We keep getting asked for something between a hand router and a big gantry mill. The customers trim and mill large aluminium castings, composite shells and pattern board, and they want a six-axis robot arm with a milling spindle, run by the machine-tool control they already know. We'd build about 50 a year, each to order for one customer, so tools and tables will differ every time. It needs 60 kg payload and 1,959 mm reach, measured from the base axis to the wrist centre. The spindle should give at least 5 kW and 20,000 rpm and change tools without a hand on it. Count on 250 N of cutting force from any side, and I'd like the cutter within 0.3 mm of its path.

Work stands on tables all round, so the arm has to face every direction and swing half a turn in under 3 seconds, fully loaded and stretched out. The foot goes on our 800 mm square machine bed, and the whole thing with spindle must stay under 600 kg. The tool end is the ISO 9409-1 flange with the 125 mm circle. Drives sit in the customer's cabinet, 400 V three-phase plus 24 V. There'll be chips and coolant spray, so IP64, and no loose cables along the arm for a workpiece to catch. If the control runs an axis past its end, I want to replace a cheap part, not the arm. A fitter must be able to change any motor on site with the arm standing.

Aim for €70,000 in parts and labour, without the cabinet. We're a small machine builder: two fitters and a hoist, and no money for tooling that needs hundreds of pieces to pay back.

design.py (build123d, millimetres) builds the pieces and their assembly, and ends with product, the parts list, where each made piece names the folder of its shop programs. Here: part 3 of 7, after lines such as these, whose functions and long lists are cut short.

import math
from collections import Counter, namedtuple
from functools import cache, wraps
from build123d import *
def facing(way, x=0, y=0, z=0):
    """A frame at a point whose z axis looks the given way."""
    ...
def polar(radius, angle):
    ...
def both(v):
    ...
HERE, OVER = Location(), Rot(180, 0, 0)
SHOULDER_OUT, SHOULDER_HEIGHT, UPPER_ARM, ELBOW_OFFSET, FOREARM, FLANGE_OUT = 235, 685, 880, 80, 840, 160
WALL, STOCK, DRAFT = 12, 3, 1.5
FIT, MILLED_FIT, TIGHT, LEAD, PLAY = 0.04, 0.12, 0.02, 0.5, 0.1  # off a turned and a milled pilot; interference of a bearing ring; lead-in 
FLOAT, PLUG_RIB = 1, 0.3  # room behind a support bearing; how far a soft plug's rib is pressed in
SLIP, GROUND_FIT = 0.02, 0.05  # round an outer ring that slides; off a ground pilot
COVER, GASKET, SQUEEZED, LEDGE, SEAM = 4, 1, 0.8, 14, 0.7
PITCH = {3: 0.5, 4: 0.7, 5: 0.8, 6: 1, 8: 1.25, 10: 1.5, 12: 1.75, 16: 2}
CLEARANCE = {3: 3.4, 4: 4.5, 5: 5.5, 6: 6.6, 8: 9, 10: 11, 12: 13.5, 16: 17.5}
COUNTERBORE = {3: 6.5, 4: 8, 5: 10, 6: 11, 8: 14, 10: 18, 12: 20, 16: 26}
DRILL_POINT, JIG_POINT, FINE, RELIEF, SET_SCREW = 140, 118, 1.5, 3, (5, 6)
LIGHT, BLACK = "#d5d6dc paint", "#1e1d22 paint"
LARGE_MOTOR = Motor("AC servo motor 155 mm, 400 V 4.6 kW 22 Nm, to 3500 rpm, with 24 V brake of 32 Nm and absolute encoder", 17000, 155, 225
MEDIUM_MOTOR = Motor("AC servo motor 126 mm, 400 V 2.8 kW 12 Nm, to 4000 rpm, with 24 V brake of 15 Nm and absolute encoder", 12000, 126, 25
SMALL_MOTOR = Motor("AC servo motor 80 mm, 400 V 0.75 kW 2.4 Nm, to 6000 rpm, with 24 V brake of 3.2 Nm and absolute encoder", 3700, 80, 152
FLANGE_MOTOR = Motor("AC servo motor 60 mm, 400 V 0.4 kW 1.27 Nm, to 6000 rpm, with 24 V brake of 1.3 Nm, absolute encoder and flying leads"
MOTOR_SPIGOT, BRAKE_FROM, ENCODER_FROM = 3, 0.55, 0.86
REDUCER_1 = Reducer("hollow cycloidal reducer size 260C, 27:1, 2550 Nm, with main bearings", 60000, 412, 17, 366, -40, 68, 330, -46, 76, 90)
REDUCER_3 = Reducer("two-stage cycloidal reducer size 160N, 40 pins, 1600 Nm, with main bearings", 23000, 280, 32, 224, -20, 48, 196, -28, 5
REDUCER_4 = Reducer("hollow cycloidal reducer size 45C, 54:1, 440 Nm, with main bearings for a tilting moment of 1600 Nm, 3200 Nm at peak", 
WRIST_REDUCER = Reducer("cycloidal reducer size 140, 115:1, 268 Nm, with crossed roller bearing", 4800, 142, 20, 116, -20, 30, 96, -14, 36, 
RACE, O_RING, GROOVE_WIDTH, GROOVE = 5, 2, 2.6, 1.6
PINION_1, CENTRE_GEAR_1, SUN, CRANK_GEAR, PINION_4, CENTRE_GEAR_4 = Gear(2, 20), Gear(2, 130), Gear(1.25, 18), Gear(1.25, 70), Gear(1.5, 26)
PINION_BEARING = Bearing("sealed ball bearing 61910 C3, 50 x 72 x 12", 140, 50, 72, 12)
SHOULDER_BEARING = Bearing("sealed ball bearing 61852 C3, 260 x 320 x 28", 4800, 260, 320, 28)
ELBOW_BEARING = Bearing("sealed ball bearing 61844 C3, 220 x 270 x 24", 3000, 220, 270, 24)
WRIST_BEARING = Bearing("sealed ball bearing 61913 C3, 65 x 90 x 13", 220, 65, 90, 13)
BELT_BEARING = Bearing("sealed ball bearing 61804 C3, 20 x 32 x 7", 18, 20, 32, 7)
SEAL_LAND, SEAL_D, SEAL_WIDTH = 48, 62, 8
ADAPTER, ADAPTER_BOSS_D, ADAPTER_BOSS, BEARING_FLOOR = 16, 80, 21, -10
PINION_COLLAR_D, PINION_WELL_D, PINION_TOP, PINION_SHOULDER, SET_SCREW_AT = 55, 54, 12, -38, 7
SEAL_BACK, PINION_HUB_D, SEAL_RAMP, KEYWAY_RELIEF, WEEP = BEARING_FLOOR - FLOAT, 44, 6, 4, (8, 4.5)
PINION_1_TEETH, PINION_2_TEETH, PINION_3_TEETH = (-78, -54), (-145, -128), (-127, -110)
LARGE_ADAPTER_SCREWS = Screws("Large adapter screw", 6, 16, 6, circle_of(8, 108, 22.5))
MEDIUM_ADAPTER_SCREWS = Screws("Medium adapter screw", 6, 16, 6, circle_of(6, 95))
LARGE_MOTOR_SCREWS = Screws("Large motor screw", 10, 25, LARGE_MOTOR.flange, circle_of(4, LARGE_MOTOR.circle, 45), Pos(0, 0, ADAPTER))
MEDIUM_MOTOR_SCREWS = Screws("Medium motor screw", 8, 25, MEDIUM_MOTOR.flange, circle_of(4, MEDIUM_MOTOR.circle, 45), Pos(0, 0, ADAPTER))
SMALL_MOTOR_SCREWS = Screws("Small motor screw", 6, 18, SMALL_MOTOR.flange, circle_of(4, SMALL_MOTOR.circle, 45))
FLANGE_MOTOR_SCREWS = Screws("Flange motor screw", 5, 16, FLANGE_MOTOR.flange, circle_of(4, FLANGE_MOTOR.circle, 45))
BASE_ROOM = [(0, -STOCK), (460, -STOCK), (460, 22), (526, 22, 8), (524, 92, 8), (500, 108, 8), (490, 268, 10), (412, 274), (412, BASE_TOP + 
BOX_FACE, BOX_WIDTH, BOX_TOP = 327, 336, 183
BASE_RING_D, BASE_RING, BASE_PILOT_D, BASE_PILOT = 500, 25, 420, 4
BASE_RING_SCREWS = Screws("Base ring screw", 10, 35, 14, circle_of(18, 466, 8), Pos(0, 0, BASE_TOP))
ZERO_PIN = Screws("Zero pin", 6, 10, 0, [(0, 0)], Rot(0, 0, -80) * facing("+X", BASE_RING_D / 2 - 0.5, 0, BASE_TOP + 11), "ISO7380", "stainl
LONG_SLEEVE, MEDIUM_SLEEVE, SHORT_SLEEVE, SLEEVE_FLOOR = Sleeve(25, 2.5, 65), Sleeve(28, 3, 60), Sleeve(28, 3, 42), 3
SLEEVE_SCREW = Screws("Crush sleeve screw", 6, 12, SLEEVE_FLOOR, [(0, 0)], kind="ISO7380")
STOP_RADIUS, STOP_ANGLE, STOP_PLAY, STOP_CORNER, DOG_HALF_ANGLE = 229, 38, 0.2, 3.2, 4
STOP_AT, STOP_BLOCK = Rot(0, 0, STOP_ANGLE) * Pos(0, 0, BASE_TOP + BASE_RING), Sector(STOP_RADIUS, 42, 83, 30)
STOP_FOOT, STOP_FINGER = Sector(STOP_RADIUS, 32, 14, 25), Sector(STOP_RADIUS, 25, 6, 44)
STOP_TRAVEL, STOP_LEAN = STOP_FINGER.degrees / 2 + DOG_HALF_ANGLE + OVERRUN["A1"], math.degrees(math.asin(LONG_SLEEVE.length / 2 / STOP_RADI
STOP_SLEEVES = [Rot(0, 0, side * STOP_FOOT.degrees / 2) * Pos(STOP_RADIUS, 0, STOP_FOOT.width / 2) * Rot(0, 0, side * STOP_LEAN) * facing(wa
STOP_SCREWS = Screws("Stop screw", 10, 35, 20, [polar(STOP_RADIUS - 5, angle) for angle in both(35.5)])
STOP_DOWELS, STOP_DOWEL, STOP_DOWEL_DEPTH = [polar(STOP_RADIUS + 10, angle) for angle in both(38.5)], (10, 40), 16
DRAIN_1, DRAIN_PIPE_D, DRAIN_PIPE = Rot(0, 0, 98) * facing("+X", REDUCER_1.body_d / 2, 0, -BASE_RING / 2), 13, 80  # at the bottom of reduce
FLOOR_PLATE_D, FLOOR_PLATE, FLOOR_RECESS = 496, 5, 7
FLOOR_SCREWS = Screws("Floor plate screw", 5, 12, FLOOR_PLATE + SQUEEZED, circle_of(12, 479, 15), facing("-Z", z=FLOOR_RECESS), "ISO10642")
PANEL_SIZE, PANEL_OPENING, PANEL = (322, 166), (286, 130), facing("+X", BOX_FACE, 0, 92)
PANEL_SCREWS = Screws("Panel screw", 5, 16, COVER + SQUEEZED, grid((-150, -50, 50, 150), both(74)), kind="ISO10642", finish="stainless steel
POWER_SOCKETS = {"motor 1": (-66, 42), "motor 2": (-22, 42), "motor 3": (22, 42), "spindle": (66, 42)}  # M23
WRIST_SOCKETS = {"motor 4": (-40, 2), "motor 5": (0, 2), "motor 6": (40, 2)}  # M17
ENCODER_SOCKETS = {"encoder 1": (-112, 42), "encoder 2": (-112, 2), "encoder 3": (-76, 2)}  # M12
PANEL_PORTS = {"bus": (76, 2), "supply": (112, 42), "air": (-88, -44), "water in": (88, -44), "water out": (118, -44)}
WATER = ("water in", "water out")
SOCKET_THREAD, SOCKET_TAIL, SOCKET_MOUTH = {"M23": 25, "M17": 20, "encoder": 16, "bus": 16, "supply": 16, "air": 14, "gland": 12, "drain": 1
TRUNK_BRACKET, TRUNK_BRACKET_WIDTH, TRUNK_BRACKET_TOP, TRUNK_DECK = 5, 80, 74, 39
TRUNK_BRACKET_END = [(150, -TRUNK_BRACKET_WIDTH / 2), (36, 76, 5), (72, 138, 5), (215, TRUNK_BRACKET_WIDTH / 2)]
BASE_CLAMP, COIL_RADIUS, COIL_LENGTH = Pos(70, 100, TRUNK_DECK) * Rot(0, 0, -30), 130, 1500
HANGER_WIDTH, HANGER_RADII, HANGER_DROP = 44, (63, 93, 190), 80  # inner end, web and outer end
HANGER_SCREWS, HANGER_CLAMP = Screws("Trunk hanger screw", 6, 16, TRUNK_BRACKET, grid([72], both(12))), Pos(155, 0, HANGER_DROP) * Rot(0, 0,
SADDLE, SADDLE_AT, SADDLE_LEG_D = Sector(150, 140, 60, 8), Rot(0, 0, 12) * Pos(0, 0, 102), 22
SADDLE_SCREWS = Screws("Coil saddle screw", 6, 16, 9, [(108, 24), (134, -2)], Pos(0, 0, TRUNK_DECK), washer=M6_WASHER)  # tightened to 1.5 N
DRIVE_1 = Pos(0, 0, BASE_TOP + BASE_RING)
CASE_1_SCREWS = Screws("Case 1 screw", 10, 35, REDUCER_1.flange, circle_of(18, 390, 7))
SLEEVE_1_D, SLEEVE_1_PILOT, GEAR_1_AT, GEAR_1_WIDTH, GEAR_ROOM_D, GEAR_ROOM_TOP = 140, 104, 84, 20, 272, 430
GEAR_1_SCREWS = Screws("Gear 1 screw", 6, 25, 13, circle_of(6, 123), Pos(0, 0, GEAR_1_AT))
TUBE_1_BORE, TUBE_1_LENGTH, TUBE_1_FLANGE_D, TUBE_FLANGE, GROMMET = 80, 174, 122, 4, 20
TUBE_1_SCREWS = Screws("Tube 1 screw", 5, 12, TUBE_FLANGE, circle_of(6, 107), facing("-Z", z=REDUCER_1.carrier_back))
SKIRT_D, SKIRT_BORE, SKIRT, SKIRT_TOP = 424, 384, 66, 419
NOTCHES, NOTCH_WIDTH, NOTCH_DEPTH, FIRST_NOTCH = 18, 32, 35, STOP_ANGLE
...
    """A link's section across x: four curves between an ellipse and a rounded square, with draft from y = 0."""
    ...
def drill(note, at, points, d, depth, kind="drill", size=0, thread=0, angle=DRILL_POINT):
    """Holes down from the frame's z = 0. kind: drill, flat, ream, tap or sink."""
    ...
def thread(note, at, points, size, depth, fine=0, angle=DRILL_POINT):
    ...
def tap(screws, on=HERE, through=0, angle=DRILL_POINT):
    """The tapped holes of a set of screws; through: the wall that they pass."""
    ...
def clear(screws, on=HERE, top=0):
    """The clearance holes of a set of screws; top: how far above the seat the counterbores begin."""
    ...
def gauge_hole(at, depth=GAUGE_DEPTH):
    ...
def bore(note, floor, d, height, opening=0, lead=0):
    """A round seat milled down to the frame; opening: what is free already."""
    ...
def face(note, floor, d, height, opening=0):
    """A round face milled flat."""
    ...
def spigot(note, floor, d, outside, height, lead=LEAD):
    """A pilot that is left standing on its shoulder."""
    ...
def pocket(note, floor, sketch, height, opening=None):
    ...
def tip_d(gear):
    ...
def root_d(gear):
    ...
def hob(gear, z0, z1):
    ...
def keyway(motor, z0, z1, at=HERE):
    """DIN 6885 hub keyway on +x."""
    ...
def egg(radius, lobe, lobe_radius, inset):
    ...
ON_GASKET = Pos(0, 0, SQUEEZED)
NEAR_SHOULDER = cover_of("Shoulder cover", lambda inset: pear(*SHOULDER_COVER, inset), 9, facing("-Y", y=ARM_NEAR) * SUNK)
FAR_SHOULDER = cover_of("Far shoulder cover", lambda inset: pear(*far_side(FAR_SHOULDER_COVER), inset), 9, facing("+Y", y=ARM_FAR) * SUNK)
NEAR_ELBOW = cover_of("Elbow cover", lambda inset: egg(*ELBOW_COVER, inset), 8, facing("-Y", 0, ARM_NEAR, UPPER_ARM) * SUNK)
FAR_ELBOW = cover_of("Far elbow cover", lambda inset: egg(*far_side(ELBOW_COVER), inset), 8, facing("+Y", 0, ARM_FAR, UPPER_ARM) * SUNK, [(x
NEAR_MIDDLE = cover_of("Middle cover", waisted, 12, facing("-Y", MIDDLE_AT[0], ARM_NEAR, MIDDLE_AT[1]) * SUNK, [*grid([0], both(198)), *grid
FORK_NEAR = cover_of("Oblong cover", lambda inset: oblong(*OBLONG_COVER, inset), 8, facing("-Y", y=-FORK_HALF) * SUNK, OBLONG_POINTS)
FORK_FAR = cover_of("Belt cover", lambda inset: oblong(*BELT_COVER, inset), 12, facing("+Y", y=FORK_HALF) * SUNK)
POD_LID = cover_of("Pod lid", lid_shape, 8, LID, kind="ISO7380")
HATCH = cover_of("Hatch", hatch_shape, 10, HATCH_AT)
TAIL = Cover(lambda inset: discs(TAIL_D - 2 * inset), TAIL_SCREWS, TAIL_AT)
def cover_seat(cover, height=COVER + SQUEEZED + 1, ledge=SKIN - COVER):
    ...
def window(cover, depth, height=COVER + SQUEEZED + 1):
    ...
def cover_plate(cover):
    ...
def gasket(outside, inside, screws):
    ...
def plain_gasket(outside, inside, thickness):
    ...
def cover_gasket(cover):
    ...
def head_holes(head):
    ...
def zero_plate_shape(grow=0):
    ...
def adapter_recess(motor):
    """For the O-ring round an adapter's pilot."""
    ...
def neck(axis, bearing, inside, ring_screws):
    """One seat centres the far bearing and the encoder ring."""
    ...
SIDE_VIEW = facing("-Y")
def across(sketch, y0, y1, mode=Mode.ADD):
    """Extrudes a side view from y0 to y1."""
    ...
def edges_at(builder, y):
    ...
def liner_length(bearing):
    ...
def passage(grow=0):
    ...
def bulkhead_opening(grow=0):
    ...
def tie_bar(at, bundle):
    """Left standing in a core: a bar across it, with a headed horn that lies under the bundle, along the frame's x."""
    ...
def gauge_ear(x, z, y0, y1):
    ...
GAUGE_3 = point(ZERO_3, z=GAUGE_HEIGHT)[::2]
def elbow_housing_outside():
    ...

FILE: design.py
@cache
def elbow_housing_room():
    with BuildPart() as room:
        add(Solid.make_loft([section(*row, WALL) for row in ELBOW_ROWS]))
        tube(400, 0, -NOSE_BACK, 420, FOREARM_AXIS, Mode.SUBTRACT)
        spin([(0, -70), (ELBOW_HUB_D - 2 * WALL - 2, -70), (ELBOW_HUB_D - 2 * WALL - 4, HUB_FAR - WALL, 8), (NECK_3_BORE - 6, HUB_FAR - WALL, 4), (NECK_3_BORE - 6, 140), (0, 140)], ELBOW_AXIS)
        tube(ELBOW_HUB_D + 16, 0, -130, MOTOR_3_SEAT + STOCK, ELBOW_AXIS, Mode.SUBTRACT)
        tube(REDUCER_4.body_d - 2 * STOCK, 0, -NOSE_BACK - 5, 12 - NOSE, FOREARM_AXIS)
        for side in both(97):
            slab(rounded(100, 62, 8, side, 16), -18, STOCK, GEAR_CASE_AT, Mode.SUBTRACT)  # ledges for the gear case
        slab(bulkhead_opening(), 125, DECK + 4)
        slab(rounded(CARRIER_WIDTH, 2 * CARRIER_BOSS, 6, CARRIER_AT, DECK), *both(NECK_D / 2), SIDE_VIEW, Mode.SUBTRACT)
        slab(rounded(20, 66, 5, y=-25), -WALL, STOCK, ELBOW_EARTH, Mode.SUBTRACT)
        tie_bar(Pos(ELBOW_TIE, 0, ELBOW_OFFSET) * Rot(0, 0, 180), WRIST_BUNDLE)
        slab(HATCH.shape(-8), -WALL, HATCH_RECESS, HATCH.ledge, Mode.SUBTRACT)
        window(HATCH, WALL + 1, HATCH_RECESS)
    return room.part


@made("aluminium A356", LIGHT)
def make_elbow_housing():
    with BuildPart() as housing:
        add(elbow_housing_outside())
        add(elbow_housing_room(), mode=Mode.SUBTRACT)
        carrier = DRIVE_3 * CARRIER_3_SCREWS.seat
        wall = MOTOR_3_SEAT - carrier.position.Y
        face("reducer 3 side", facing("-Y", y=ELBOW_NEAR), ELBOW_HUB_D + 4, 12)
        bore("carrier 3 pilot", carrier, REDUCER_3.carrier_d, carrier.position.Y - ELBOW_NEAR, lead=LEAD)
        tap(CARRIER_3_SCREWS, DRIVE_3, through=wall + STOCK)
        neck(ELBOW_AXIS, ELBOW_BEARING, NECK_3_BORE, SMALL_RING_SCREWS)
        bore("adapter 3 pilot", MOTOR_3 * Pos(0, 0, STOCK + 1) * OVER, ADAPTER_BOSS_D, wall + STOCK + 1, lead=LEAD)
        bore("motor 3 seat", MOTOR_3, 192, STOCK + 1, ADAPTER_BOSS_D)
        adapter_recess(MOTOR_3)
        tap(MEDIUM_ADAPTER_SCREWS, MOTOR_3)
        thread("cable post", MOTOR_3, POSTS, POST_THREAD[0], POST_THREAD[1] + 3)
        face("nose", FOREARM_AXIS * Pos(0, 0, -NOSE), NECK_D + 24, 7, REDUCER_4.body_d - 10)
        bore("reducer 4 seat", DRIVE_4, REDUCER_4.flange_d + 2, CASE_4_SEAT - NOSE, REDUCER_4.body_d - 10, LEAD)
        bore("reducer 4 pilot", FOREARM_AXIS * Pos(0, 0, -NOSE_BACK - 1), REDUCER_4.body_d, NOSE_BACK - CASE_4_SEAT + 1, REDUCER_4.body_d - 10, LEAD)
        face("gear case seat", GEAR_CASE_AT, REDUCER_4.body_d - 14, STOCK + 1, 90)
        tap(CASE_4_SCREWS, DRIVE_4)
        tap(GEAR_CASE_SCREWS, GEAR_CASE_AT, through=18)
        drill("dowel", GEAR_CASE_AT, GEAR_CASE_DOWELS, GEAR_CASE_DOWEL[0], GEAR_CASE_DOWEL[1] - GEAR_CASE_FLOOR + 1, "ream")
        pocket("bulkhead seat", BULKHEAD_SCREWS.seat, rounded(BULKHEAD_SIZE[0] + 24, BULKHEAD_SIZE[1] + 18, 11, y=-6), PLATE + 1)
        pocket("gasket recess", Pos(0, 0, PLATE_AT - GROOVE), bulkhead_opening(BULKHEAD_LEDGE), GROOVE, bulkhead_opening())
        pocket("carrier seat", CARRIER_SCREWS.seat, rounded(CARRIER_WIDTH + 8, 160, 11), 8)
        pocket("stand seat", STAND_FOOT_SCREW.seat, rounded(STAND[0] + 24, 44, 11, STAND_AT, STAND_ROOT - 7), 8)
        tap(STAND_FOOT_SCREW)
        tap(CARRIER_SCREWS, through=CARRIER_BOSS)
        tap(BULKHEAD_SCREWS, through=BULKHEAD_BOSS)
        tap(BULKHEAD_BOND)
        tap(NOSE_SCREW, angle=JIG_POINT)
        pocket("earth seat", ELBOW_EARTH, rounded(36, 24, 7, y=4), STOCK + 1)
        tap(EARTH_SCREW, ELBOW_EARTH, WALL)
        cover_seat(HATCH, HATCH_RECESS, WALL)
        gauge_hole(facing("+Y", GAUGE_3[0], HUB_FAR, GAUGE_3[1]))
        gauge_hole(facing("-X", NOSE, ZERO_4, ELBOW_OFFSET), GAUGE_EAR + 3)
    return housing.part


# ================================================================ fork and wrist body
def fork_gap(inset):
    near, far, end, radius = GAP_NEAR + STOCK - inset, GAP_FAR - STOCK + inset, GAP_END + inset, GAP_RADIUS + inset
    with BuildPart() as gap:
        slab(outline([(-130, near), (end, near, radius), (end, far, radius), (-130, far)]), -130, 130)
        for seat in () if inset else WRIST_BUFFERS:
            spin([(0, 0), (BUFFER_D + 1, 0), (BUFFER_D + 5, -50), (0, -50)], seat, Mode.SUBTRACT)
    return gap.part

@cache
def fork_outside():
    with BuildPart() as body:
        blend([(y, oblong(0, FORK_BOSS, FORK_RADIUS - taper(y))) for y in (-FORK_HALF, 0, FORK_HALF)], SIDE_VIEW)
        fillet(edges_at(body, -FORK_HALF), 4)
        fillet(edges_at(body, FORK_HALF), 8)
        add(Solid.make_loft([section(*row) for row in NECK_ROWS]))
        roof(facing("+X", FORK_BACK), NECK_D / 2)
        gauge_ear(FORK_BACK - 1 - GAUGE_EAR / 2, 0, 100, ZERO_4 + GAUGE)
    return body.part


@cache
def fork_room():
    with BuildPart() as room:
        across(oblong(OBLONG_COVER[0], FORK_BOSS, FORK_RADIUS - SKIN), SKIN - FORK_HALF, MOTOR_5_SEAT - WALL)
        fillet(room.edges().filter_by(Plane.XZ), 6)
        spin([(0, FORK_BOSS + 20), (150, FORK_BOSS + 20), (190, 395), (190, FORK_WALL - STOCK, 8), (TUBE_4_FLANGE_D - 2, FORK_WALL - STOCK), (TUBE_4_FLANGE_D - 2, FORK_BACK + 12), (0, FORK_BACK + 12)], facing("+X"))
        add(fork_gap(SKIN), mode=Mode.SUBTRACT)
        across(oblong(0, OBLONG_COVER[0], CABLE_BORE / 2), *CHANNEL)
        across(rounded(120, 136, 20, 142), CHANNEL[0] + 1, CHANNEL[1] - 1)
        across(oblong(MOTOR_5_AT - 24, BELT_COVER[1], BELT_COVER[2], LEDGE + 2 + STOCK), MOTOR_5_SEAT + STOCK, BELT_FLOOR + STOCK + 1)
        across(oblong(*BELT_COVER, LEDGE), BELT_FLOOR + STOCK, FORK_HALF + 1)
        across(rounded(SMALL_MOTOR.side + 32, SMALL_MOTOR.side + 4, 8, MOTOR_5_AT - 12), 60, BELT_FLOOR + STOCK + 1)
        window(FORK_NEAR, SKIN)
        for place, angle in zip(FORK_TIES, (180, 0)):
            tie_bar(facing("-Y", *place) * Rot(0, 0, angle), LEAD_BUNDLE)
        for seat in FORK_EARTHS:
            slab(rounded(18, 58, 8, y=math.copysign(20, seat.position.Z)), -WALL, STOCK, seat, Mode.SUBTRACT)
    return room.part


def kidney(inset=0):
    with BuildSketch() as sketch:
        with BuildLine():
            arc = CenterArc((0, 0), KIDNEY_RADIUS, -KIDNEY_SPAN / 2, KIDNEY_SPAN)
        SlotArc(arc, KIDNEY_WIDTH - 2 * inset)
    return sketch.sketch


FORK_DRIVE_4 = Pos(FOREARM, 0, -ELBOW_OFFSET) * DRIVE_4


@made("aluminium A356", LIGHT)
def make_fork():
    with BuildPart() as fork:
        add(fork_outside())
        add(fork_gap(0), mode=Mode.SUBTRACT)
        add(fork_room(), mode=Mode.SUBTRACT)
        carrier = FORK_DRIVE_4 * CARRIER_4_SCREWS.seat
        face("seam face", facing("+X", FORK_BACK), NECK_D + 12, 7, TUBE_4_FLANGE_D - 6)
        recess = point(FORK_DRIVE_4, z=REDUCER_4.front + 1)[0]
        bore("reducer 4 recess", facing("+X", recess), REDUCER_4.body_d + 4, FORK_BACK - recess, TUBE_4_FLANGE_D - 6)
        bore("carrier 4 pilot", carrier * OVER, REDUCER_4.carrier_d, recess - carrier.position.X, TUBE_4_FLANGE_D - 6, LEAD)
        gauge_hole(facing("+X", FORK_BACK, ZERO_4), GAUGE_EAR + 3)
        bore("cable way", facing("+X", FORK_WALL - STOCK - 1), TUBE_4_FLANGE_D + 4, carrier.position.X - FORK_WALL + STOCK + 1, TUBE_4_FLANGE_D - 6)
        face("back face", facing("-X", FORK_WALL), PRESSURE_PLATE_D + 1, STOCK + 1, TUBE_4_FLANGE_D + 4)
        drill(CARRIER_4_SCREWS.name, carrier * OVER, CARRIER_4_SCREWS.points, CLEARANCE[CARRIER_4_SCREWS.size], FORK_WEB + STOCK + 1)
        drill("access plug seat", facing("-X", GAP_END - 12), CARRIER_4_SCREWS.points, ACCESS_D + 5, 13, "flat")
        drill("access hole", facing("-X", GAP_END + 1), CARRIER_4_SCREWS.points, ACCESS_D, SKIN + 1, "flat")
        pocket("cheek faces", facing("-X", FORK_RADIUS, (GAP_NEAR + GAP_FAR) / 2), rounded(GAP_FAR - GAP_NEAR, 2 * FORK_RADIUS + 90, 42), 2 * FORK_RADIUS)
        near = facing("-Y", y=-FORK_HALF)
        cover_seat(FORK_NEAR)
        for angle in KIDNEY_ANGLES:
            pocket("screw pocket", near * Rot(0, 0, angle) * Pos(0, 0, -KIDNEY_DEPTH), kidney(), KIDNEY_DEPTH)
        clear(TRUNNION_SCREWS._replace(grip=TRUNNION_SCREWS.grip - KIDNEY_PLATE))
        bore("pivot cap seat", near * Pos(0, 0, -PIVOT_CAP), PIVOT_CAP_D, PIVOT_CAP, lead=LEAD)
        drill("cable way", near * Pos(0, 0, -PIVOT_CAP), [(0, 0)], CABLE_BORE + 6, FORK_HALF + GAP_NEAR - PIVOT_CAP + 1, "flat")
        thread("accessory thread", near, PIVOT_HOLES, 6, 12)
        recessed = near * Pos(0, 0, -PLUG_RECESS[2])
        pocket("plug recess", recessed, rounded(*PLUG_RECESS[:2], 15, PLUG_RECESS_AT), PLUG_RECESS[2])
        drill("plug hole", recessed, [(p.position.X, p.position.Z) for p in YELLOW_PLUGS], 8, 8, "flat")
        cover_seat(FORK_FAR)
        pocket("belt room floor", facing("+Y", y=BELT_FLOOR), oblong(*BELT_COVER, LEDGE + 1), STOCK + 1)
        pocket("motor plate seat", MOTOR_PLATE_SCREWS.seat, Pos(-MOTOR_5_AT, 0) * oblong(MOTOR_5_AT - 24, BELT_COVER[1], BELT_COVER[2], LEDGE + 2), BELT_FLOOR - MOTOR_5_SEAT)
        tap(MOTOR_PLATE_SCREWS, through=WALL)
        bore("belt sleeve seat", facing("+Y", y=GAP_FAR - 1), BELT_SLEEVE_D, BELT_FLOOR - GAP_FAR + 1, lead=LEAD)
        clear(CARRIER_5_SCREWS._replace(grip=BELT_FLOOR - GAP_FAR), DRIVE_5)
        gauge_hole(FORK_FAR.ledge * Pos(ZERO_5, 0), FORK_HALF - COVER - GAP_FAR + STOCK)
        for seat in VENT_PLUGS:
            drill("vent seat", seat * Pos(0, 0, 10), [(0, 0)], 30, 10, "flat")
            thread("vent", seat, [(0, 0)], 8, 17)
        for seat in WRIST_BUFFERS:
            thread("buffer", seat, [(0, 0)], BUFFER_STUD[0], BUFFER_STUD[1] + 1)
        for seat in FORK_EARTHS:
            drill("earth spot face", seat * Pos(0, 0, STOCK + 1), [(0, 0)], 24, STOCK + 1, "flat")
            tap(EARTH_SCREW, seat, WALL)
    return fork.part


@cache
def wrist_body_outside():
    with BuildPart() as body:
        tube(WRIST_REDUCER.flange_d, 0, WRIST_NOSE - 8, -30, facing("+X") * Rot(0, 0, 90))
        roof(DRIVE_6, WRIST_REDUCER.flange_d / 2)
        spin([(0, DRUM_NEAR - STOCK), (DRUM_D - 2 * taper(DRUM_NEAR), DRUM_NEAR - STOCK), (DRUM_D, 0), (DRUM_D - 2 * taper(DRUM_FAR), DRUM_FAR + 17 + STOCK), (0, DRUM_FAR + 17 + STOCK)], facing("+Y") * Rot(0, 0, 90))
    return body.part


@cache
def wrist_body_room():
    with BuildPart() as room:
        pilot, step, back = WRIST_REDUCER.body_d - 2 * STOCK, MOTOR_6_SEAT - ADAPTER_6 - STOCK, WRIST_EARTH.position.X
        spin([(0, WRIST_NOSE - 10), (pilot, WRIST_NOSE - 10), (pilot, step), (MOTOR_6_ROOM_D, step), (MOTOR_6_ROOM_D, back, 8), (0, back)], facing("+X") * Rot(0, 0, 90))
        spin([(0, DRUM_NEAR - 10), (76, DRUM_NEAR - 10), (76, -57), (138, -57, 8), (138, 38, 10), (110, 38), (110, DRUM_FAR + STOCK), (WRIST_REDUCER.flange_d - 4, DRUM_FAR + STOCK, 3), (WRIST_REDUCER.flange_d - 4, DRUM_FAR + 25), (0, DRUM_FAR + 25)], facing("+Y") * Rot(0, 0, 90))
        slab(rounded(28, 16, 7, -6), -WALL, STOCK, WRIST_EARTH, Mode.SUBTRACT)
        slab(discs(2 * DRUM_D), -WALL, 0, TAIL_AT, Mode.SUBTRACT)
    return room.part


@made("aluminium A356", BLACK)
def make_wrist_body():
    with BuildPart() as wrist:
        add(wrist_body_outside())
        add(wrist_body_room(), mode=Mode.SUBTRACT)
        face("reducer side", DRIVE_5 * Pos(0, 0, 17), DRUM_D + 8, STOCK + 1, WRIST_REDUCER.flange_d - 10)
        bore("reducer 5 seat", DRIVE_5, WRIST_REDUCER.flange_d + 1, 17, 100)
        bore("reducer 5 pilot", DRIVE_5 * Pos(0, 0, WRIST_REDUCER.back - 1), WRIST_REDUCER.body_d, 1 - WRIST_REDUCER.back, 100, LEAD)
        face("trunnion side", facing("-Y", y=DRUM_NEAR), DRUM_D + 8, STOCK + 1, 72)
        bore("bearing seat", facing("-Y", y=DRUM_NEAR + WRIST_BEARING.width + FLOAT), WRIST_BEARING.outside + SLIP, WRIST_BEARING.width + FLOAT, 72, LEAD)
        face("nose", DRIVE_6, WRIST_REDUCER.flange_d + 10, 6, 106)
        bore("reducer 6 pilot", facing("-X", MOTOR_6_SEAT - ADAPTER_6), WRIST_REDUCER.body_d, MOTOR_6_SEAT - ADAPTER_6 - WRIST_NOSE, MOTOR_6_ROOM_D - 4, LEAD)
        pocket("adapter 6 seat", MOTOR_6 * OVER, flatted(WRIST_REDUCER.body_d, ADAPTER_6_FLAT + 3, 11), ADAPTER_6, discs(MOTOR_6_ROOM_D - 4))
        for drive in (DRIVE_5, DRIVE_6):
            tap(WRIST_CASE_SCREWS, drive)
        tap(ADAPTER_6_SCREWS, MOTOR_6)
        bore("cover recess", TAIL_AT, TAIL_D + 2 * SEAM, TAIL_RECESS)
        bore("window", TAIL_AT * Pos(0, 0, -WALL - 1), TAIL_D - 2 * LEDGE, WALL + 1)
        tap(TAIL_SCREWS, TAIL_AT)
        drill("earth spot face", WRIST_EARTH * Pos(0, 0, STOCK + 1), [(0, 0)], 17, STOCK + 1, "flat")
        tap(EARTH_SCREW, WRIST_EARTH, WALL)
        gauge_hole(DRIVE_5 * Pos(ZERO_5, 0, 17))
        gauge_hole(facing("+Y", ZERO_6[0], WRIST_REDUCER.flange_d / 2))
    return wrist.part


# ================================================================ made pieces of base and column
@made("aluminium 7075-T6", BLACK)
def make_base_ring():
    own = BASE_RING_SCREWS.seat.inverse()
    with BuildPart() as ring:
        tube(BASE_RING_D + 2 * STOCK, REDUCER_1.body_d - 2 * STOCK, -BASE_PILOT - 0.5, BASE_RING + 0.5)
        face("underside", facing("-Z", z=-BASE_PILOT), BASE_RING_D + 10, 1, REDUCER_1.body_d - 10)
        spigot("pilot", OVER, pilot(BASE_PILOT_D), BASE_RING_D + 10, BASE_PILOT)
        face("reducer seat", Pos(0, 0, BASE_RING), BASE_RING_D + 10, 1, REDUCER_1.body_d - 10)
        spigot("rim", Pos(0, 0, -0.5), BASE_RING_D, BASE_RING_D + 10, BASE_RING + 0.5, 2 * LEAD)
        bore("reducer pilot", Pos(0, 0, -BASE_PILOT - 0.5), REDUCER_1.body_d, BASE_RING + BASE_PILOT + 0.5, REDUCER_1.body_d - 10, LEAD)
        clear(BASE_RING_SCREWS, own, BASE_RING)
        tap(CASE_1_SCREWS, own * DRIVE_1)
        tap(STOP_SCREWS, own * STOP_AT)
        drill("stop dowel", own * STOP_AT, STOP_DOWELS, STOP_DOWEL[0], STOP_DOWEL_DEPTH + 1, "ream")
        tap(HEAD_BRACKET_SCREWS, own * HEAD_BRACKET_AT)
        drill("zero pin seat", own * ZERO_PIN.seat * Pos(0, 0, 1), ZERO_PIN.points, 12, 1, "flat")
        tap(ZERO_PIN, own)
        tap(ZERO_BLOCK_SCREWS, own * ZERO_1)
        width = (BASE_RING_D - REDUCER_1.body_d) / 2
        drill("drain pipe", own * DRIVE_1 * DRAIN_1 * Pos(0, 0, width), [(0, 0)], DRAIN_PIPE_D + 1, width + 1)
    return ring.part


SKIRT_AT = Pos(0, 0, SKIRT_TOP)


@made("alloy steel 42CrMo4", "#7a7376 paint")
def make_notched_ring():
    with BuildPart() as ring:
        tube(SKIRT_D, SKIRT_BORE - 2 * STOCK, -SKIRT, 0)
        bore("pilot", Pos(0, 0, -SKIRT - 0.5), SKIRT_BORE, SKIRT + 0.5, SKIRT_BORE - 10, LEAD)
        for k in range(NOTCHES):
            pocket("notch", Rot(0, 0, FIRST_NOTCH + 360 * k / NOTCHES) * facing("-Z", (SKIRT_D + SKIRT_BORE) / 4, 0, NOTCH_DEPTH - SKIRT), rounded(50, NOTCH_WIDTH, 11), NOTCH_DEPTH)
        clear(SKIRT_SCREWS, SKIRT_AT.inverse())
        drill("dowel", HERE, SKIRT_DOWELS, SKIRT_DOWEL[0], SKIRT_DOWEL[1] / 2 + 1, "ream")
        drill("reamer way", facing("-Z", z=-SKIRT), SKIRT_DOWELS, SKIRT_DOWEL[0] + 0.5, SKIRT - SKIRT_DOWEL[1] / 2)
        tap(DOG_SCREW, SKIRT_AT.inverse() * DOG_AT)
        gauge_hole(SKIRT_AT.inverse() * ZERO_1 * facing("+X", SKIRT_D / 2 - math.hypot(*point(ZERO_1)[:2]), 0, GAUGE_HEIGHT), (SKIRT_D - SKIRT_BORE) / 2 + 2)
    return ring.part


def stop_slot(size, grow=STOP_PLAY):
    """Each end stands square to the sleeve that meets it."""
    return sector(size._replace(degrees=STOP_FOOT.degrees + 4 * STOP_LEAN + 2 * STOP_TRAVEL), STOP_CORNER, -STOP_LEAN, grow)


@made("alloy steel 42CrMo4", "#a5141c paint")
def make_stop_block():
    lips = STOP_FOOT.height + STOP_PLAY
    with BuildPart() as block:
        slab(sector(STOP_BLOCK, 3), 0, STOP_BLOCK.height)
        pocket("slot", Pos(0, 0, STOP_FOOT.height - 1), stop_slot(STOP_FINGER), STOP_BLOCK.height - STOP_FOOT.height + 1, stop_slot(STOP_FINGER, -2))
        pocket("foot slot", facing("-Z", z=lips), stop_slot(STOP_FOOT), lips, stop_slot(STOP_FOOT, -2))
        clear(STOP_SCREWS, top=STOP_BLOCK.height)
        drill("dowel", Pos(0, 0, STOP_BLOCK.height), STOP_DOWELS, STOP_DOWEL[0], STOP_BLOCK.height + 1, "ream")
    return block.part


@made("alloy steel 42CrMo4", "blackened steel")
def make_stop_slider():
    with BuildPart() as slider:
        slab(sector(STOP_FOOT, 1, STOP_LEAN), 0, STOP_FOOT.height)
        slab(sector(STOP_FINGER, 1, DOG_HALF_ANGLE), STOP_FOOT.height, STOP_FINGER.height)
        for seat in STOP_SLEEVES:
            tap(SLEEVE_SCREW, seat, angle=JIG_POINT)
    return slider.part


def crush_sleeve(sleeve):
    inside = sleeve.d - 2 * sleeve.wall
    with BuildPart() as cup:
        turn([(0, 0), (sleeve.d, 0, LEAD), (sleeve.d, sleeve.length, 1), (inside, sleeve.length), (inside, SLEEVE_FLOOR), (0, SLEEVE_FLOOR)])  # the chamfer starts the first fold
        clear(SLEEVE_SCREW)
    return cup.part


@made("aluminium 6063-T6", "aluminium")
def make_long_crush_sleeve():
    return crush_sleeve(LONG_SLEEVE)


@made("aluminium 6063-T6", "aluminium")
def make_short_crush_sleeve():
    return crush_sleeve(SHORT_SLEEVE)


@made("aluminium 6063-T6", "aluminium")
def make_medium_crush_sleeve():
    return crush_sleeve(MEDIUM_SLEEVE)


@made("alloy steel 42CrMo4", "blackened steel")
def make_stop_dog():
    rim = (SKIRT_D - SKIRT_BORE) / 4
    with BuildPart() as dog:
        slab(rounded(DOG_REACH + rim - 1, NOTCH_WIDTH - 2 * PLAY, 1, (DOG_REACH - rim + 1) / 2), 0, NOTCH_DEPTH)
        pocket("step", facing("-Z", rim + 12, 0, NOTCH_DEPTH - DOG_NOSE), rounded(25, NOTCH_WIDTH + 20, 7), NOTCH_DEPTH - DOG_NOSE)
        clear(DOG_SCREW, top=NOTCH_DEPTH)
    return dog.part


@made("aluminium 6061-T6", "aluminium")
def make_head_bracket():
    with BuildPart() as bracket:
        slab(sector(HEAD_FOOT, 3), 0, HEAD_FOOT.height - HEAD_ARM.height)
        slab(sector(HEAD_ARM, 3), HEAD_FOOT.height - HEAD_ARM.height, HEAD_FOOT.height)
        drill("setting hole", Pos(0, 0, HEAD_FOOT.height), HEAD_BRACKET_SCREWS.points, HEAD_BRACKET_SCREWS.size + 2 * HEAD_SETTING, HEAD_FOOT.height + 1)
        head_holes(HEAD_BRACKET_AT.inverse() * HEAD_1)
    return bracket.part


def trunk_bracket_plan(back):
    return outline([*TRUNK_BRACKET_END, (back, TRUNK_BRACKET_WIDTH / 2), (back, -TRUNK_BRACKET_WIDTH / 2)])


@made("mild steel S235", "zinc steel")
def make_trunk_bracket():  # it comes out with the panel, and is the earth bar
    back, top, thick = BOX_FACE + SQUEEZED, TRUNK_DECK, TRUNK_BRACKET
    side_view = [(back - 3 * thick, top), (back - 3 * thick, top - thick), (back, top - thick, 2 * thick), (back, TRUNK_BRACKET_TOP), (back - thick, TRUNK_BRACKET_TOP), (back - thick, top, thick)]
    with BuildPart() as bracket:
        slab(trunk_bracket_plan(back - 3 * thick), top - thick, top)
        across(outline(side_view), *both(TRUNK_BRACKET_WIDTH / 2))
        tap(CLAMP_SCREWS, BASE_CLAMP, thick)
        tap(PANEL_BOND, PANEL, thick)
        tap(SADDLE_SCREWS, through=thick)
        for seat in BRACKET_EARTHS.values():
            tap(EARTH_SCREW, seat, thick)
    return bracket.part


@made("mild steel S235", "zinc steel")
def make_trunk_hanger():  # it turns with reducer 1's carrier, and holds the upper end of the trunk's coil
    (start, web, end), drop, thick = HANGER_RADII, HANGER_DROP, TRUNK_BRACKET
    side_view = [(start, 0), (web, 0, 2 * thick), (web, drop - thick, thick), (end, drop - thick), (end, drop), (web - thick, drop, 2 * thick), (web - thick, thick, thick), (start, thick)]
    with BuildPart() as hanger:
        across(outline(side_view), *both(HANGER_WIDTH / 2))
        clear(HANGER_SCREWS)
        tap(CLAMP_SCREWS, HANGER_CLAMP, thick)
    return hanger.part


@made("PA12", "black plastic")
def make_coil_saddle():  # the coil glides on it, over the leads that come from the panel
    underside = SADDLE_AT.position.Z
    with BuildPart() as saddle:
        slab(sector(SADDLE, 10), 0, SADDLE.height, SADDLE_AT)
        fillet(saddle.edges().filter_by(Plane.XY), 3)
        slab(discs(SADDLE_LEG_D, SADDLE_SCREWS.points), TRUNK_DECK, underside)
        clear(SADDLE_SCREWS, top=underside + SADDLE.height - TRUNK_DECK)
    return saddle.part


@made("mild steel S235", "zinc steel")
def make_floor_plate():
    own = (FLOOR_SCREWS.seat * ON_GASKET).inverse()
    with BuildPart() as plate:
        slab(discs(FLOOR_PLATE_D), 0, FLOOR_PLATE)
        clear(FLOOR_SCREWS, own)
    return plate.part


@made("rubber NBR", "black rubber")
def make_floor_gasket():
    return gasket(discs(FLOOR_PLATE_D), discs(BASE_ROOM[1][0] + 4), FLOOR_SCREWS)


def port_holes(ports):
    return {**{name: [ports[name]] for name in ("bus", "supply", "air")}, "gland": [ports[name] for name in WATER]}


PANEL_HOLES = {"M23": list(POWER_SOCKETS.values()), "M17": list(WRIST_SOCKETS.values()), "encoder": list(ENCODER_SOCKETS.values()), **port_holes(PANEL_PORTS)}
BULKHEAD_HOLES = {"M23": [BULKHEAD["spindle"]], **port_holes(BULKHEAD)}


def socket_threads(holes, thickness):
    for size, points in holes.items():
        drill(f"{size} socket", Pos(0, 0, thickness), points, SOCKET_THREAD[size] - FINE, thickness + 4 * FINE, "tap", SOCKET_THREAD[size], thickness + 2.2 * FINE)


@made("aluminium 5052-H32", BLACK)
def make_connector_panel():
    with BuildPart() as panel:
        slab(rounded(*PANEL_SIZE, 6), 0, COVER)
        clear(PANEL_SCREWS, ON_GASKET.inverse())
        socket_threads(PANEL_HOLES, COVER)
        clear(PANEL_BOND._replace(seat=HERE, grip=COVER))
    return panel.part


@made("rubber NBR", "black rubber")
def make_panel_gasket():
    return gasket(rounded(*PANEL_SIZE, 6), rounded(*PANEL_OPENING, 12), PANEL_SCREWS)


def centre_gear(gear, width, pilot, screws):
    recess = 2 * math.ceil(screws.points[0][0] + COUNTERBORE[screws.size] / 2)
    with BuildPart() as wheel:
        turn([(pilot, 0, LEAD), (tip_d(gear), 0), (tip_d(gear), width), (recess, width, LEAD), (recess, screws.grip), (pilot, screws.grip, LEAD)])
        clear(screws, screws.seat.inverse())
        hob(gear, 0, width)
    return wheel.part


@made("alloy steel 42CrMo4", "steel")
def make_centre_gear_1():
    return centre_gear(CENTRE_GEAR_1, GEAR_1_WIDTH, SLEEVE_1_PILOT, GEAR_1_SCREWS)


@made("alloy steel 42CrMo4", "steel")
def make_centre_gear_4():
    return centre_gear(CENTRE_GEAR_4, GEAR_4_WIDTH, SLEEVE_4_PILOT, GEAR_4_SCREWS)


def set_screw_hole(hub_d, z, shaft):
    thread("set screw", facing("+Y", 0, hub_d / 2, z), [(0, 0)], SET_SCREW[0], (hub_d - shaft) / 2 + 3)


def pinion_bore_floor(motor):
    return ADAPTER - motor.shaft_length


def long_pinion(motor, gear, teeth):
    """Keyed on the motor's shaft, which bottoms in it. The teeth are smaller than the seal's land, and that is smaller than the bearing's seat."""
    (end, start), floor, seat, stem = teeth, pinion_bore_floor(motor), PINION_BEARING.bore + TIGHT / 2, math.floor(root_d(gear) - 0.3)
    collar, relief = BEARING_FLOOR + PINION_BEARING.width, motor.shaft + 2 * KEYWAY_RELIEF
    with BuildPart() as pinion:
        turn([(0, end), (tip_d(gear), end, gear.module), (tip_d(gear), start), (stem, start), (stem, PINION_SHOULDER, 2), (PINION_HUB_D, PINION_SHOULDER, 2 * LEAD), (PINION_HUB_D, -ADAPTER_BOSS - SEAL_RAMP),
              (SEAL_LAND, -ADAPTER_BOSS), (SEAL_LAND, SEAL_BACK), (seat, BEARING_FLOOR), (seat, collar), (PINION_COLLAR_D, collar), (PINION_COLLAR_D, PINION_TOP, LEAD),
              (motor.shaft, PINION_TOP, LEAD), (motor.shaft, floor + KEYWAY_RELIEF), (relief, floor + KEYWAY_RELIEF), (relief, floor), (0, floor)])
        keyway(motor, floor + KEYWAY_RELIEF, PINION_TOP)
        set_screw_hole(PINION_COLLAR_D, SET_SCREW_AT, motor.shaft)
        hob(gear, end, start)
    return pinion.part


@made("alloy steel 42CrMo4", "steel")
def make_pinion_1():
    return long_pinion(LARGE_MOTOR, PINION_1, PINION_1_TEETH)


@made("alloy steel 42CrMo4", "steel")
def make_pinion_2():
    return long_pinion(LARGE_MOTOR, SUN, PINION_2_TEETH)


@made("alloy steel 42CrMo4", "steel")
def make_pinion_3():
    return long_pinion(MEDIUM_MOTOR, SUN, PINION_3_TEETH)

@made("alloy steel 42CrMo4", "steel")
def make_pinion_4():
    (end, start), shaft = PINION_4_TEETH, SMALL_MOTOR.shaft
    with BuildPart() as pinion:
        turn([(shaft, end, LEAD), (tip_d(PINION_4), end, 2 * LEAD), (tip_d(PINION_4), start), (PINION_4_HUB_D, start), (PINION_4_HUB_D, PINION_4_FROM, LEAD), (shaft, PINION_4_FROM, LEAD)])
        keyway(SMALL_MOTOR, end, PINION_4_FROM)
        set_screw_hole(PINION_4_HUB_D, (start + PINION_4_FROM) / 2, shaft)
        hob(PINION_4, end, start)
    return pinion.part


def motor_square(motor, grow=0):
    with BuildSketch() as sketch:
        Rectangle(motor.side + grow, motor.side + grow)
        Circle(motor.circle / 2 + 1.4 * motor.screw + grow / 2, mode=Mode.INTERSECT)
    return sketch.sketch


def weep_grooves(motor, seat):
    """What passes a shaft seal runs out under the motor's flange."""
    for angle in (0, 90):
        pocket("weep groove", seat * Pos(0, 0, -WEEP[1]) * Rot(0, 0, angle), rounded(motor.side + 14, WEEP[0], 3.5), WEEP[1])


def motor_adapter(motor, own_screws, motor_screws):
    seal_floor = SEAL_BACK - SEAL_WIDTH
    with BuildPart() as adapter:
        slab(motor_square(motor, 2), 0, ADAPTER)
        tube(ADAPTER_BOSS_D + 4, 0, -ADAPTER_BOSS, 0)
        spigot("pilot", OVER, ADAPTER_BOSS_D - MILLED_FIT, ADAPTER_BOSS_D + 6, ADAPTER_BOSS)
        bore("motor pilot", Pos(0, 0, ADAPTER - MOTOR_SPIGOT - 0.5), motor.spigot, MOTOR_SPIGOT + 0.5, lead=LEAD)
        bore("bearing seat", Pos(0, 0, SEAL_BACK), PINION_BEARING.outside + SLIP, ADAPTER - MOTOR_SPIGOT - 0.5 - SEAL_BACK, lead=LEAD)
        bore("seal seat", Pos(0, 0, seal_floor), SEAL_D, SEAL_WIDTH, lead=LEAD)
        bore("shaft hole", Pos(0, 0, -ADAPTER_BOSS - 0.5), SEAL_LAND + 6, ADAPTER_BOSS + seal_floor + 0.5)
        weep_grooves(motor, motor_screws.seat)
        clear(own_screws, top=ADAPTER - MOTOR_SPIGOT - 0.5)
        tap(motor_screws, through=ADAPTER)
    return adapter.part


@made("aluminium 6061-T6", "aluminium")
def make_large_adapter():
    return motor_adapter(LARGE_MOTOR, LARGE_ADAPTER_SCREWS, LARGE_MOTOR_SCREWS)


@made("aluminium 6061-T6", "aluminium")
def make_medium_adapter():
    return motor_adapter(MEDIUM_MOTOR, MEDIUM_ADAPTER_SCREWS, MEDIUM_MOTOR_SCREWS)


def cable_tube(outside, inside, length, flange_d, screws, nose=0):
    front = [(outside, -TUBE_FLANGE - nose, LEAD), (outside, -TUBE_FLANGE)] if nose else []
    with BuildPart() as guide:
        turn([(inside, -TUBE_FLANGE - nose, 1), *front, (flange_d, -TUBE_FLANGE, LEAD), (flange_d, 0), (outside - 2 * FIT, 0), (outside - 2 * FIT, length, 1), (inside, length, 1)])
        clear(screws._replace(seat=OVER))
    return guide.part


@made("aluminium 6061-T6", "aluminium")
def make_cable_tube_1():
    return cable_tube(REDUCER_1.bore, TUBE_1_BORE, TUBE_1_LENGTH, TUBE_1_FLANGE_D, TUBE_1_SCREWS)


@made("aluminium 6061-T6", "aluminium")
def make_cable_tube_4():
    return cable_tube(REDUCER_4.bore, TUBE_4_BORE, TUBE_4_LENGTH, TUBE_4_FLANGE_D, TUBE_4_SCREWS, TUBE_4_NOSE)


@made("aluminium 5052-H32", LIGHT)
def make_pod_lid():
    with BuildPart() as lid:
        add(cover_plate(POD_LID))
        slab(discs(CAP_HOLE_D), 0, COVER, mode=Mode.SUBTRACT)
        tap(CAP_SCREWS, through=COVER)
    return lid.part


@made("PA12", "black plastic")
def make_pod_cap():
    with BuildPart() as cap:
        blend([(0, rounded(CAP_SIDE, CAP_SIDE, 22)), (CAP_FLANGE, rounded(CAP_SIDE - 8, CAP_SIDE - 8, 18))])
        spin([(0, CAP_FLANGE), (CAP_DOME_D, CAP_FLANGE), (CAP_DOME_D - 36, CAP_HEIGHT, 20), (0, CAP_HEIGHT)])
        spin([(0, 0), (CAP_DOME_D + 10, 0), (CAP_DOME_D + 4, CAP_FLANGE - 4), (CAP_DOME_D - 6, CAP_FLANGE - 4), (CAP_DOME_D - 42, CAP_HEIGHT - 4), (0, CAP_HEIGHT - 4)], mode=Mode.SUBTRACT)
        clear(CAP_SCREWS._replace(seat=ON_GASKET.inverse()))
    return cap.part


@made("rubber NBR", "black rubber")
def make_cap_gasket():
    return gasket(rounded(CAP_SIDE, CAP_SIDE, 22), discs(CAP_DOME_D + 10), CAP_SCREWS)


@made("aluminium 5052-H32", "#cdb9a5 paint")
def make_zero_plate():
    with BuildPart() as plate:
        slab(zero_plate_shape(), 0, 1)
    return plate.part


# ================================================================ covers and their gaskets
@made("aluminium 5052-H32", LIGHT)
def make_shoulder_cover():
    return cover_plate(NEAR_SHOULDER)


@made("aluminium 5052-H32", LIGHT)
def make_far_shoulder_cover():
    return cover_plate(FAR_SHOULDER)


@made("aluminium 5052-H32", LIGHT)
def make_elbow_cover():
    return cover_plate(NEAR_ELBOW)


@made("aluminium 5052-H32", LIGHT)
def make_far_elbow_cover():
    return cover_plate(FAR_ELBOW)


@made("aluminium 5052-H32", "#d6d2d6 paint")
def make_middle_cover():
    return cover_plate(NEAR_MIDDLE)


@made("aluminium 5052-H32", "#2f2e3a paint")
def make_oblong_cover():
    with BuildPart() as cover:
        add(cover_plate(FORK_NEAR))
        drill("plug hole", Pos(0, 0, COVER), [COVER_PLUG_AT], 8, COVER + 1)
    return cover.part


HATCH_DRAIN = (85, -20)


@made("aluminium 5052-H32", LIGHT)
def make_hatch():
    with BuildPart() as hatch:
        add(cover_plate(HATCH))
        socket_threads({"drain": [HATCH_DRAIN]}, COVER)
    return hatch.part


@made("aluminium 5052-H32", "#2f2e3a paint")
def make_belt_cover():
    return cover_plate(FORK_FAR)


@made("aluminium 5052-H32", BLACK)
def make_tail_cover():
    return cover_plate(TAIL)


@made("rubber NBR", "black rubber")
def make_shoulder_gasket():
    return cover_gasket(NEAR_SHOULDER)


@made("rubber NBR", "black rubber")
def make_far_shoulder_gasket():
    return cover_gasket(FAR_SHOULDER)


@made("rubber NBR", "black rubber")
def make_elbow_gasket():
    return cover_gasket(NEAR_ELBOW)


@made("rubber NBR", "black rubber")
def make_middle_gasket():
    return cover_gasket(NEAR_MIDDLE)


@made("rubber NBR", "black rubber")
def make_oblong_gasket():
    return cover_gasket(FORK_NEAR)


@made("rubber NBR", "black rubber")
def make_belt_gasket():
    return cover_gasket(FORK_FAR)


@made("rubber NBR", "black rubber")
def make_pod_gasket():
    return cover_gasket(POD_LID)


@made("rubber NBR", "black rubber")
def make_tail_gasket():
    return cover_gasket(TAIL)


@made("rubber NBR", "black rubber")
def make_hatch_gasket():
    return cover_gasket(HATCH)


@made("rubber NBR", "black rubber")
def make_passage_gasket():
    return plain_gasket(passage(PASSAGE_LEDGE - 0.3), passage(), BULKHEAD_GASKET)


# ================================================================ small made pieces of the arm
@made("mild steel S235", "blackened steel")
def make_pressure_ring():  # spreads the load of the screw heads on the casting
    with BuildPart() as ring:
        tube(PRESSURE_RING_D, PRESSURE_RING_BORE, 0, PRESSURE_RING)
        clear(CARRIER_2_SCREWS._replace(seat=HERE, grip=PRESSURE_RING))
    return ring.part


@made("mild steel S235", "blackened steel")
def make_pressure_plate():  # does the same in the fork, and hangs on the cable tube until its screws are in
    with BuildPart() as plate:
        with BuildSketch():
            Circle(PRESSURE_PLATE_D / 2)
            Rectangle(2 * PRESSURE_PLATE_D, PRESSURE_PLATE_FLATS, mode=Mode.INTERSECT)
            Circle((REDUCER_4.bore + LEAD) / 2, mode=Mode.SUBTRACT)
        extrude(amount=PRESSURE_PLATE)
        clear(CARRIER_4_SCREWS._replace(seat=HERE, grip=PRESSURE_PLATE))
    return plate.part


def liner_bore(bearing):
    inside = bearing.outside + LINER_PLAY
    return [(inside + 2 * LINER_LEAD[0], 0), (inside, LINER_LEAD[1]), (inside, liner_length(bearing))]


def liner(bearing):
    """Bonded into the arm with slow epoxy, which sets in the closed joint: so it lies in line with the reducer."""
    outside, length = bearing.outside + 2 * LINER_WALL, liner_length(bearing)
    with BuildPart() as ring:
        turn([*liner_bore(bearing), (outside, length), (outside, 0)])
    return ring.part


@made("steel C45", "steel")
def make_shoulder_liner():
    return liner(SHOULDER_BEARING)


@made("steel C45", "steel")
def make_elbow_liner():
    return liner(ELBOW_BEARING)


@made("steel C45", "blackened steel")
def make_zero_block():
    with BuildPart() as block:
        slab(rounded(*ZERO_BLOCK[:2], 5), 0, ZERO_BLOCK[2])
        clear(ZERO_BLOCK_SCREWS, top=ZERO_BLOCK[2])
        gauge_hole(facing("+X", ZERO_BLOCK[0] / 2, 0, GAUGE_HEIGHT), ZERO_BLOCK[0] + 1)
    return block.part


@made("free-cutting steel 11SMnPb30", "zinc steel")
def make_cable_post():
    return stud_rod(POST_D, POST_LENGTHS[0], POST_THREAD, POST_FLATS, BRIDGE_SCREWS)


@made("free-cutting steel 11SMnPb30", "zinc steel")
def make_long_cable_post():
    return stud_rod(POST_D, POST_LENGTHS[1], POST_THREAD, POST_FLATS, BRIDGE_SCREWS)


def stud_rod(d, length, stud, flats, screws=None):
    """A rod with a threaded stud and its relief below, and spanner flats and a tapped hole above."""
    size, stud_length = stud
    core = size - 1.5 * PITCH[size]
    with BuildPart() as rod:
        turn([(0, -stud_length), (size, -stud_length, 1), (size, -RELIEF), (core, -RELIEF), (core, 0), (d, 0), (d, length, LEAD), (0, length)], [(size, -stud_length, -RELIEF, PITCH[size])])
        for x in both(flats / 2 + 7):
            pocket("spanner flat", Pos(0, 0, length - FLATS_LENGTH), rounded(14, d + 12, 6, x), FLATS_LENGTH)
        if screws:
            tap(screws._replace(points=[(0, 0)]), Pos(0, 0, length))
    return rod.part


BRIDGE_CLAMPS = [Rot(0, 0, angle) * Pos(-28, 0, BRIDGE) for angle in (0, -38)]  # on axes 2 and 3: each points down the arm at the middle of its travel


@made("mild steel S235", "zinc steel")
def make_cable_bridge():
    end, middle = POSTS[1][1] + 8, BRIDGE_CLAMPS[0].position.X
    with BuildPart() as bridge:
        slab(outline([(9, -end, 6), (9, end, 6), (-9, end, 6), (middle - 12, 40, 10), (middle - 26, -14, 10), (middle - 12, -40, 10), (-9, -end, 6)]), 0, BRIDGE)
        clear(BRIDGE_SCREWS)
        for seat in BRIDGE_CLAMPS:
            tap(CLAMP_SCREWS, seat, BRIDGE)
    return bridge.part


def gear_cup(inset):
    return egg(GEAR_CASE_D / 2, (0, MOTOR_4_DROP), GEAR_CUP_END, inset)


def motor_o_ring_path(grow=0):
    return discs(MOTOR_O_RING + GEAR_CASE_CORD + grow, [(0, MOTOR_4_DROP)])


@made("aluminium 6061-T6", "aluminium")
def make_gear_case():  # packed with grease
    width, depth = GEAR_CASE_GROOVE
    with BuildPart() as case:
        slab(outline(GEAR_CASE_PLATE), 0, GEAR_CASE_FLOOR)
        slab(gear_cup(0), GEAR_CASE_FLOOR, GEAR_CASE)
        slab(gear_cup(GEAR_CASE_WALL), GEAR_CASE_FLOOR, GEAR_CASE, mode=Mode.SUBTRACT)
        slab(gear_cup((GEAR_CASE_WALL - width) / 2) - gear_cup((GEAR_CASE_WALL + width) / 2), GEAR_CASE - depth, GEAR_CASE, mode=Mode.SUBTRACT)
        tube(REDUCER_4.bore + 1, 0, 0, GEAR_CASE_FLOOR, mode=Mode.SUBTRACT)
        tube(PINION_4_WAY, 0, -GEAR_CASE_FLOOR, 0, MOTOR_4, Mode.SUBTRACT)
        bore("motor pilot", MOTOR_4 * Pos(0, 0, -MOTOR_4_PILOT), SMALL_MOTOR.spigot, MOTOR_4_PILOT, lead=LEAD)
        slab(motor_o_ring_path(MOTOR_GROOVE[0]) - motor_o_ring_path(-MOTOR_GROOVE[0]), MOTOR_4_PILOT, MOTOR_4_PILOT + MOTOR_GROOVE[1], mode=Mode.SUBTRACT)
        tap(SMALL_MOTOR_SCREWS, MOTOR_4, GEAR_CASE_FLOOR)
        clear(GEAR_CASE_SCREWS)
        bore("seal seat", Pos(0, 0, GEAR_CASE_FLOOR - TUBE_SEAL), TUBE_SEAL_D, TUBE_SEAL, REDUCER_4.bore + 1, LEAD)
        drill("dowel", Pos(0, 0, GEAR_CASE_FLOOR), GEAR_CASE_DOWELS, GEAR_CASE_DOWEL[0], GEAR_CASE_FLOOR + 1, "ream")
        for port in GREASE_PORTS_4:
            thread("grease port", port, [(0, 0)], OIL_PLUG[0], GEAR_CASE_FLOOR + 3, OIL_PITCH)
    return case.part


# ================================================================ made pieces of the wrist
@made("aluminium 6061-T6", "aluminium")
def make_motor_plate():
    with BuildPart() as plate:
        with BuildSketch():
            add(oblong(*both(4), MOTOR_PLATE_SIZE[1] / 2))
            Rectangle(*MOTOR_PLATE_SIZE, mode=Mode.INTERSECT)
            with Locations(*MOTOR_PLATE_SCREWS.points):
                SlotCenterToCenter(BELT_TAKE_UP, CLEARANCE[MOTOR_PLATE_SCREWS.size], mode=Mode.SUBTRACT)
        extrude(amount=MOTOR_PLATE)
        bore("motor pilot", facing("-Z", z=MOTOR_PLATE + 0.5), SMALL_MOTOR.spigot, MOTOR_PLATE + 0.5, lead=LEAD)
        tap(SMALL_MOTOR_SCREWS, OVER, MOTOR_PLATE)
    return plate.part


@made("steel C45", "steel")
def make_belt_sleeve():  # centres reducer 5 in the fork, and its flange lies under the carrier's screws
    low, flange, seat = -BELT_SLEEVE_PILOT + 0.5, BELT_FLOOR - GAP_FAR, BELT_BEARING.outside + SLIP / 2
    high, groove, shoulder = flange + BELT_FLANGE, BELT_BEARING_FROM - GAP_FAR - SPACER, BELT_BEARING_FROM - GAP_FAR + BELT_BEARING.width
    with BuildPart() as sleeve:
        turn([(seat, low, LEAD), (pilot(BELT_SLEEVE_D), low, LEAD), (pilot(BELT_SLEEVE_D), flange), (BELT_FLANGE_D, flange, LEAD), (BELT_FLANGE_D, high, LEAD), (BELT_SHOULDER_D, high, LEAD), (BELT_SHOULDER_D, shoulder),
              (seat, shoulder), (seat, groove), (CIRCLIP_GROOVE[0], groove), (CIRCLIP_GROOVE[0], groove - CIRCLIP_GROOVE[1]), (seat, groove - CIRCLIP_GROOVE[1])])
        clear(CARRIER_5_SCREWS._replace(seat=Pos(0, 0, flange), grip=BELT_FLANGE))
    return sleeve.part


@made("mild steel S235", "blackened steel")
def make_bearing_spacer():  # keeps the circlip's lugs off the inner ring
    return plain_ring(BELT_SHOULDER_D, BELT_BEARING.outside - 0.3, SPACER)


def key_seat(motor, z):
    return facing("+X", motor.shaft / 2 + motor.key[1] - motor.key[0], 0, z) * Rot(0, 0, 90)


def key_shape(motor):
    return oblong(*both((KEY_LENGTH - motor.key[0]) / 2), motor.key[0] / 2)


@made("steel C45", "steel")
def make_belt_shaft():
    start, collar, pulley = BELT_SHAFT_FROM - GAP_FAR, BELT_BEARING_FROM + BELT_BEARING.width - GAP_FAR, PULLEY_FROM - GAP_FAR
    small, large, seat = FLANGE_MOTOR.shaft - FIT, SMALL_MOTOR.shaft - FIT, BELT_BEARING.bore + TIGHT / 2
    with BuildPart() as shaft:
        turn([(0, start), (small, start, 1), (small, collar - BELT_BEARING.width - 1), (seat, collar - BELT_BEARING.width - 1, 1), (seat, collar), (23, collar), (23, pulley), (large, pulley), (large, pulley + PULLEY_WIDTH, 1), (0, pulley + PULLEY_WIDTH)])
        for motor, y in BELT_KEYS:
            pocket("key seat", key_seat(motor, y), key_shape(motor), motor.key[0] - motor.key[1])
    return shaft.part


@made("mild steel S235", "blackened steel")
def make_kidney_plate():
    with BuildPart() as plate:
        slab(kidney(0.4), 0, KIDNEY_PLATE)
        clear(TRUNNION_SCREWS._replace(seat=HERE, points=[polar(radius, angle) for radius, row in KIDNEY_ROWS for angle in row], grip=KIDNEY_PLATE))
    return plate.part


@made("steel C45", "blackened steel")
def make_trunnion():
    shoulder, journal = DRUM_NEAR - GAP_NEAR, WRIST_BEARING.bore + TIGHT
    with BuildPart() as trunnion:
        turn([(CABLE_BORE + 4, 0, 2), (TRUNNION_D, 0, 1), (TRUNNION_D, TRUNNION, 1), (WRIST_BEARING.bore + 7, TRUNNION), (WRIST_BEARING.bore + 7, shoulder), (journal, shoulder),
              (journal, shoulder + WRIST_BEARING.width, 1), (CABLE_BORE + 4, shoulder + WRIST_BEARING.width, 2)])
        tap(TRUNNION_SCREWS._replace(seat=OVER), through=TRUNNION)
    return trunnion.part


@made("aluminium 6061-T6", "aluminium")
def make_adapter_6():
    outside = pilot(WRIST_REDUCER.body_d)
    with BuildPart() as adapter:
        turn([(FLANGE_MOTOR.spigot, -ADAPTER_6, LEAD), (outside, -ADAPTER_6, LEAD), (outside, 0, 2 * LEAD), (FLANGE_MOTOR.spigot, 0, LEAD)])
        for side in (HERE, OVER):
            pocket("flat", Pos(0, 0, -ADAPTER_6 / 2) * side, rounded(24, 104, 11, -ADAPTER_6_FLAT - 12), ADAPTER_6 / 2)
        tap(FLANGE_MOTOR_SCREWS._replace(seat=facing("-Z", z=-ADAPTER_6)), through=ADAPTER_6)
        clear(ADAPTER_6_SCREWS, top=ADAPTER_6)
    return adapter.part


TOOL_FLANGE_AT = DRIVE_6 * CARRIER_6_SCREWS.seat
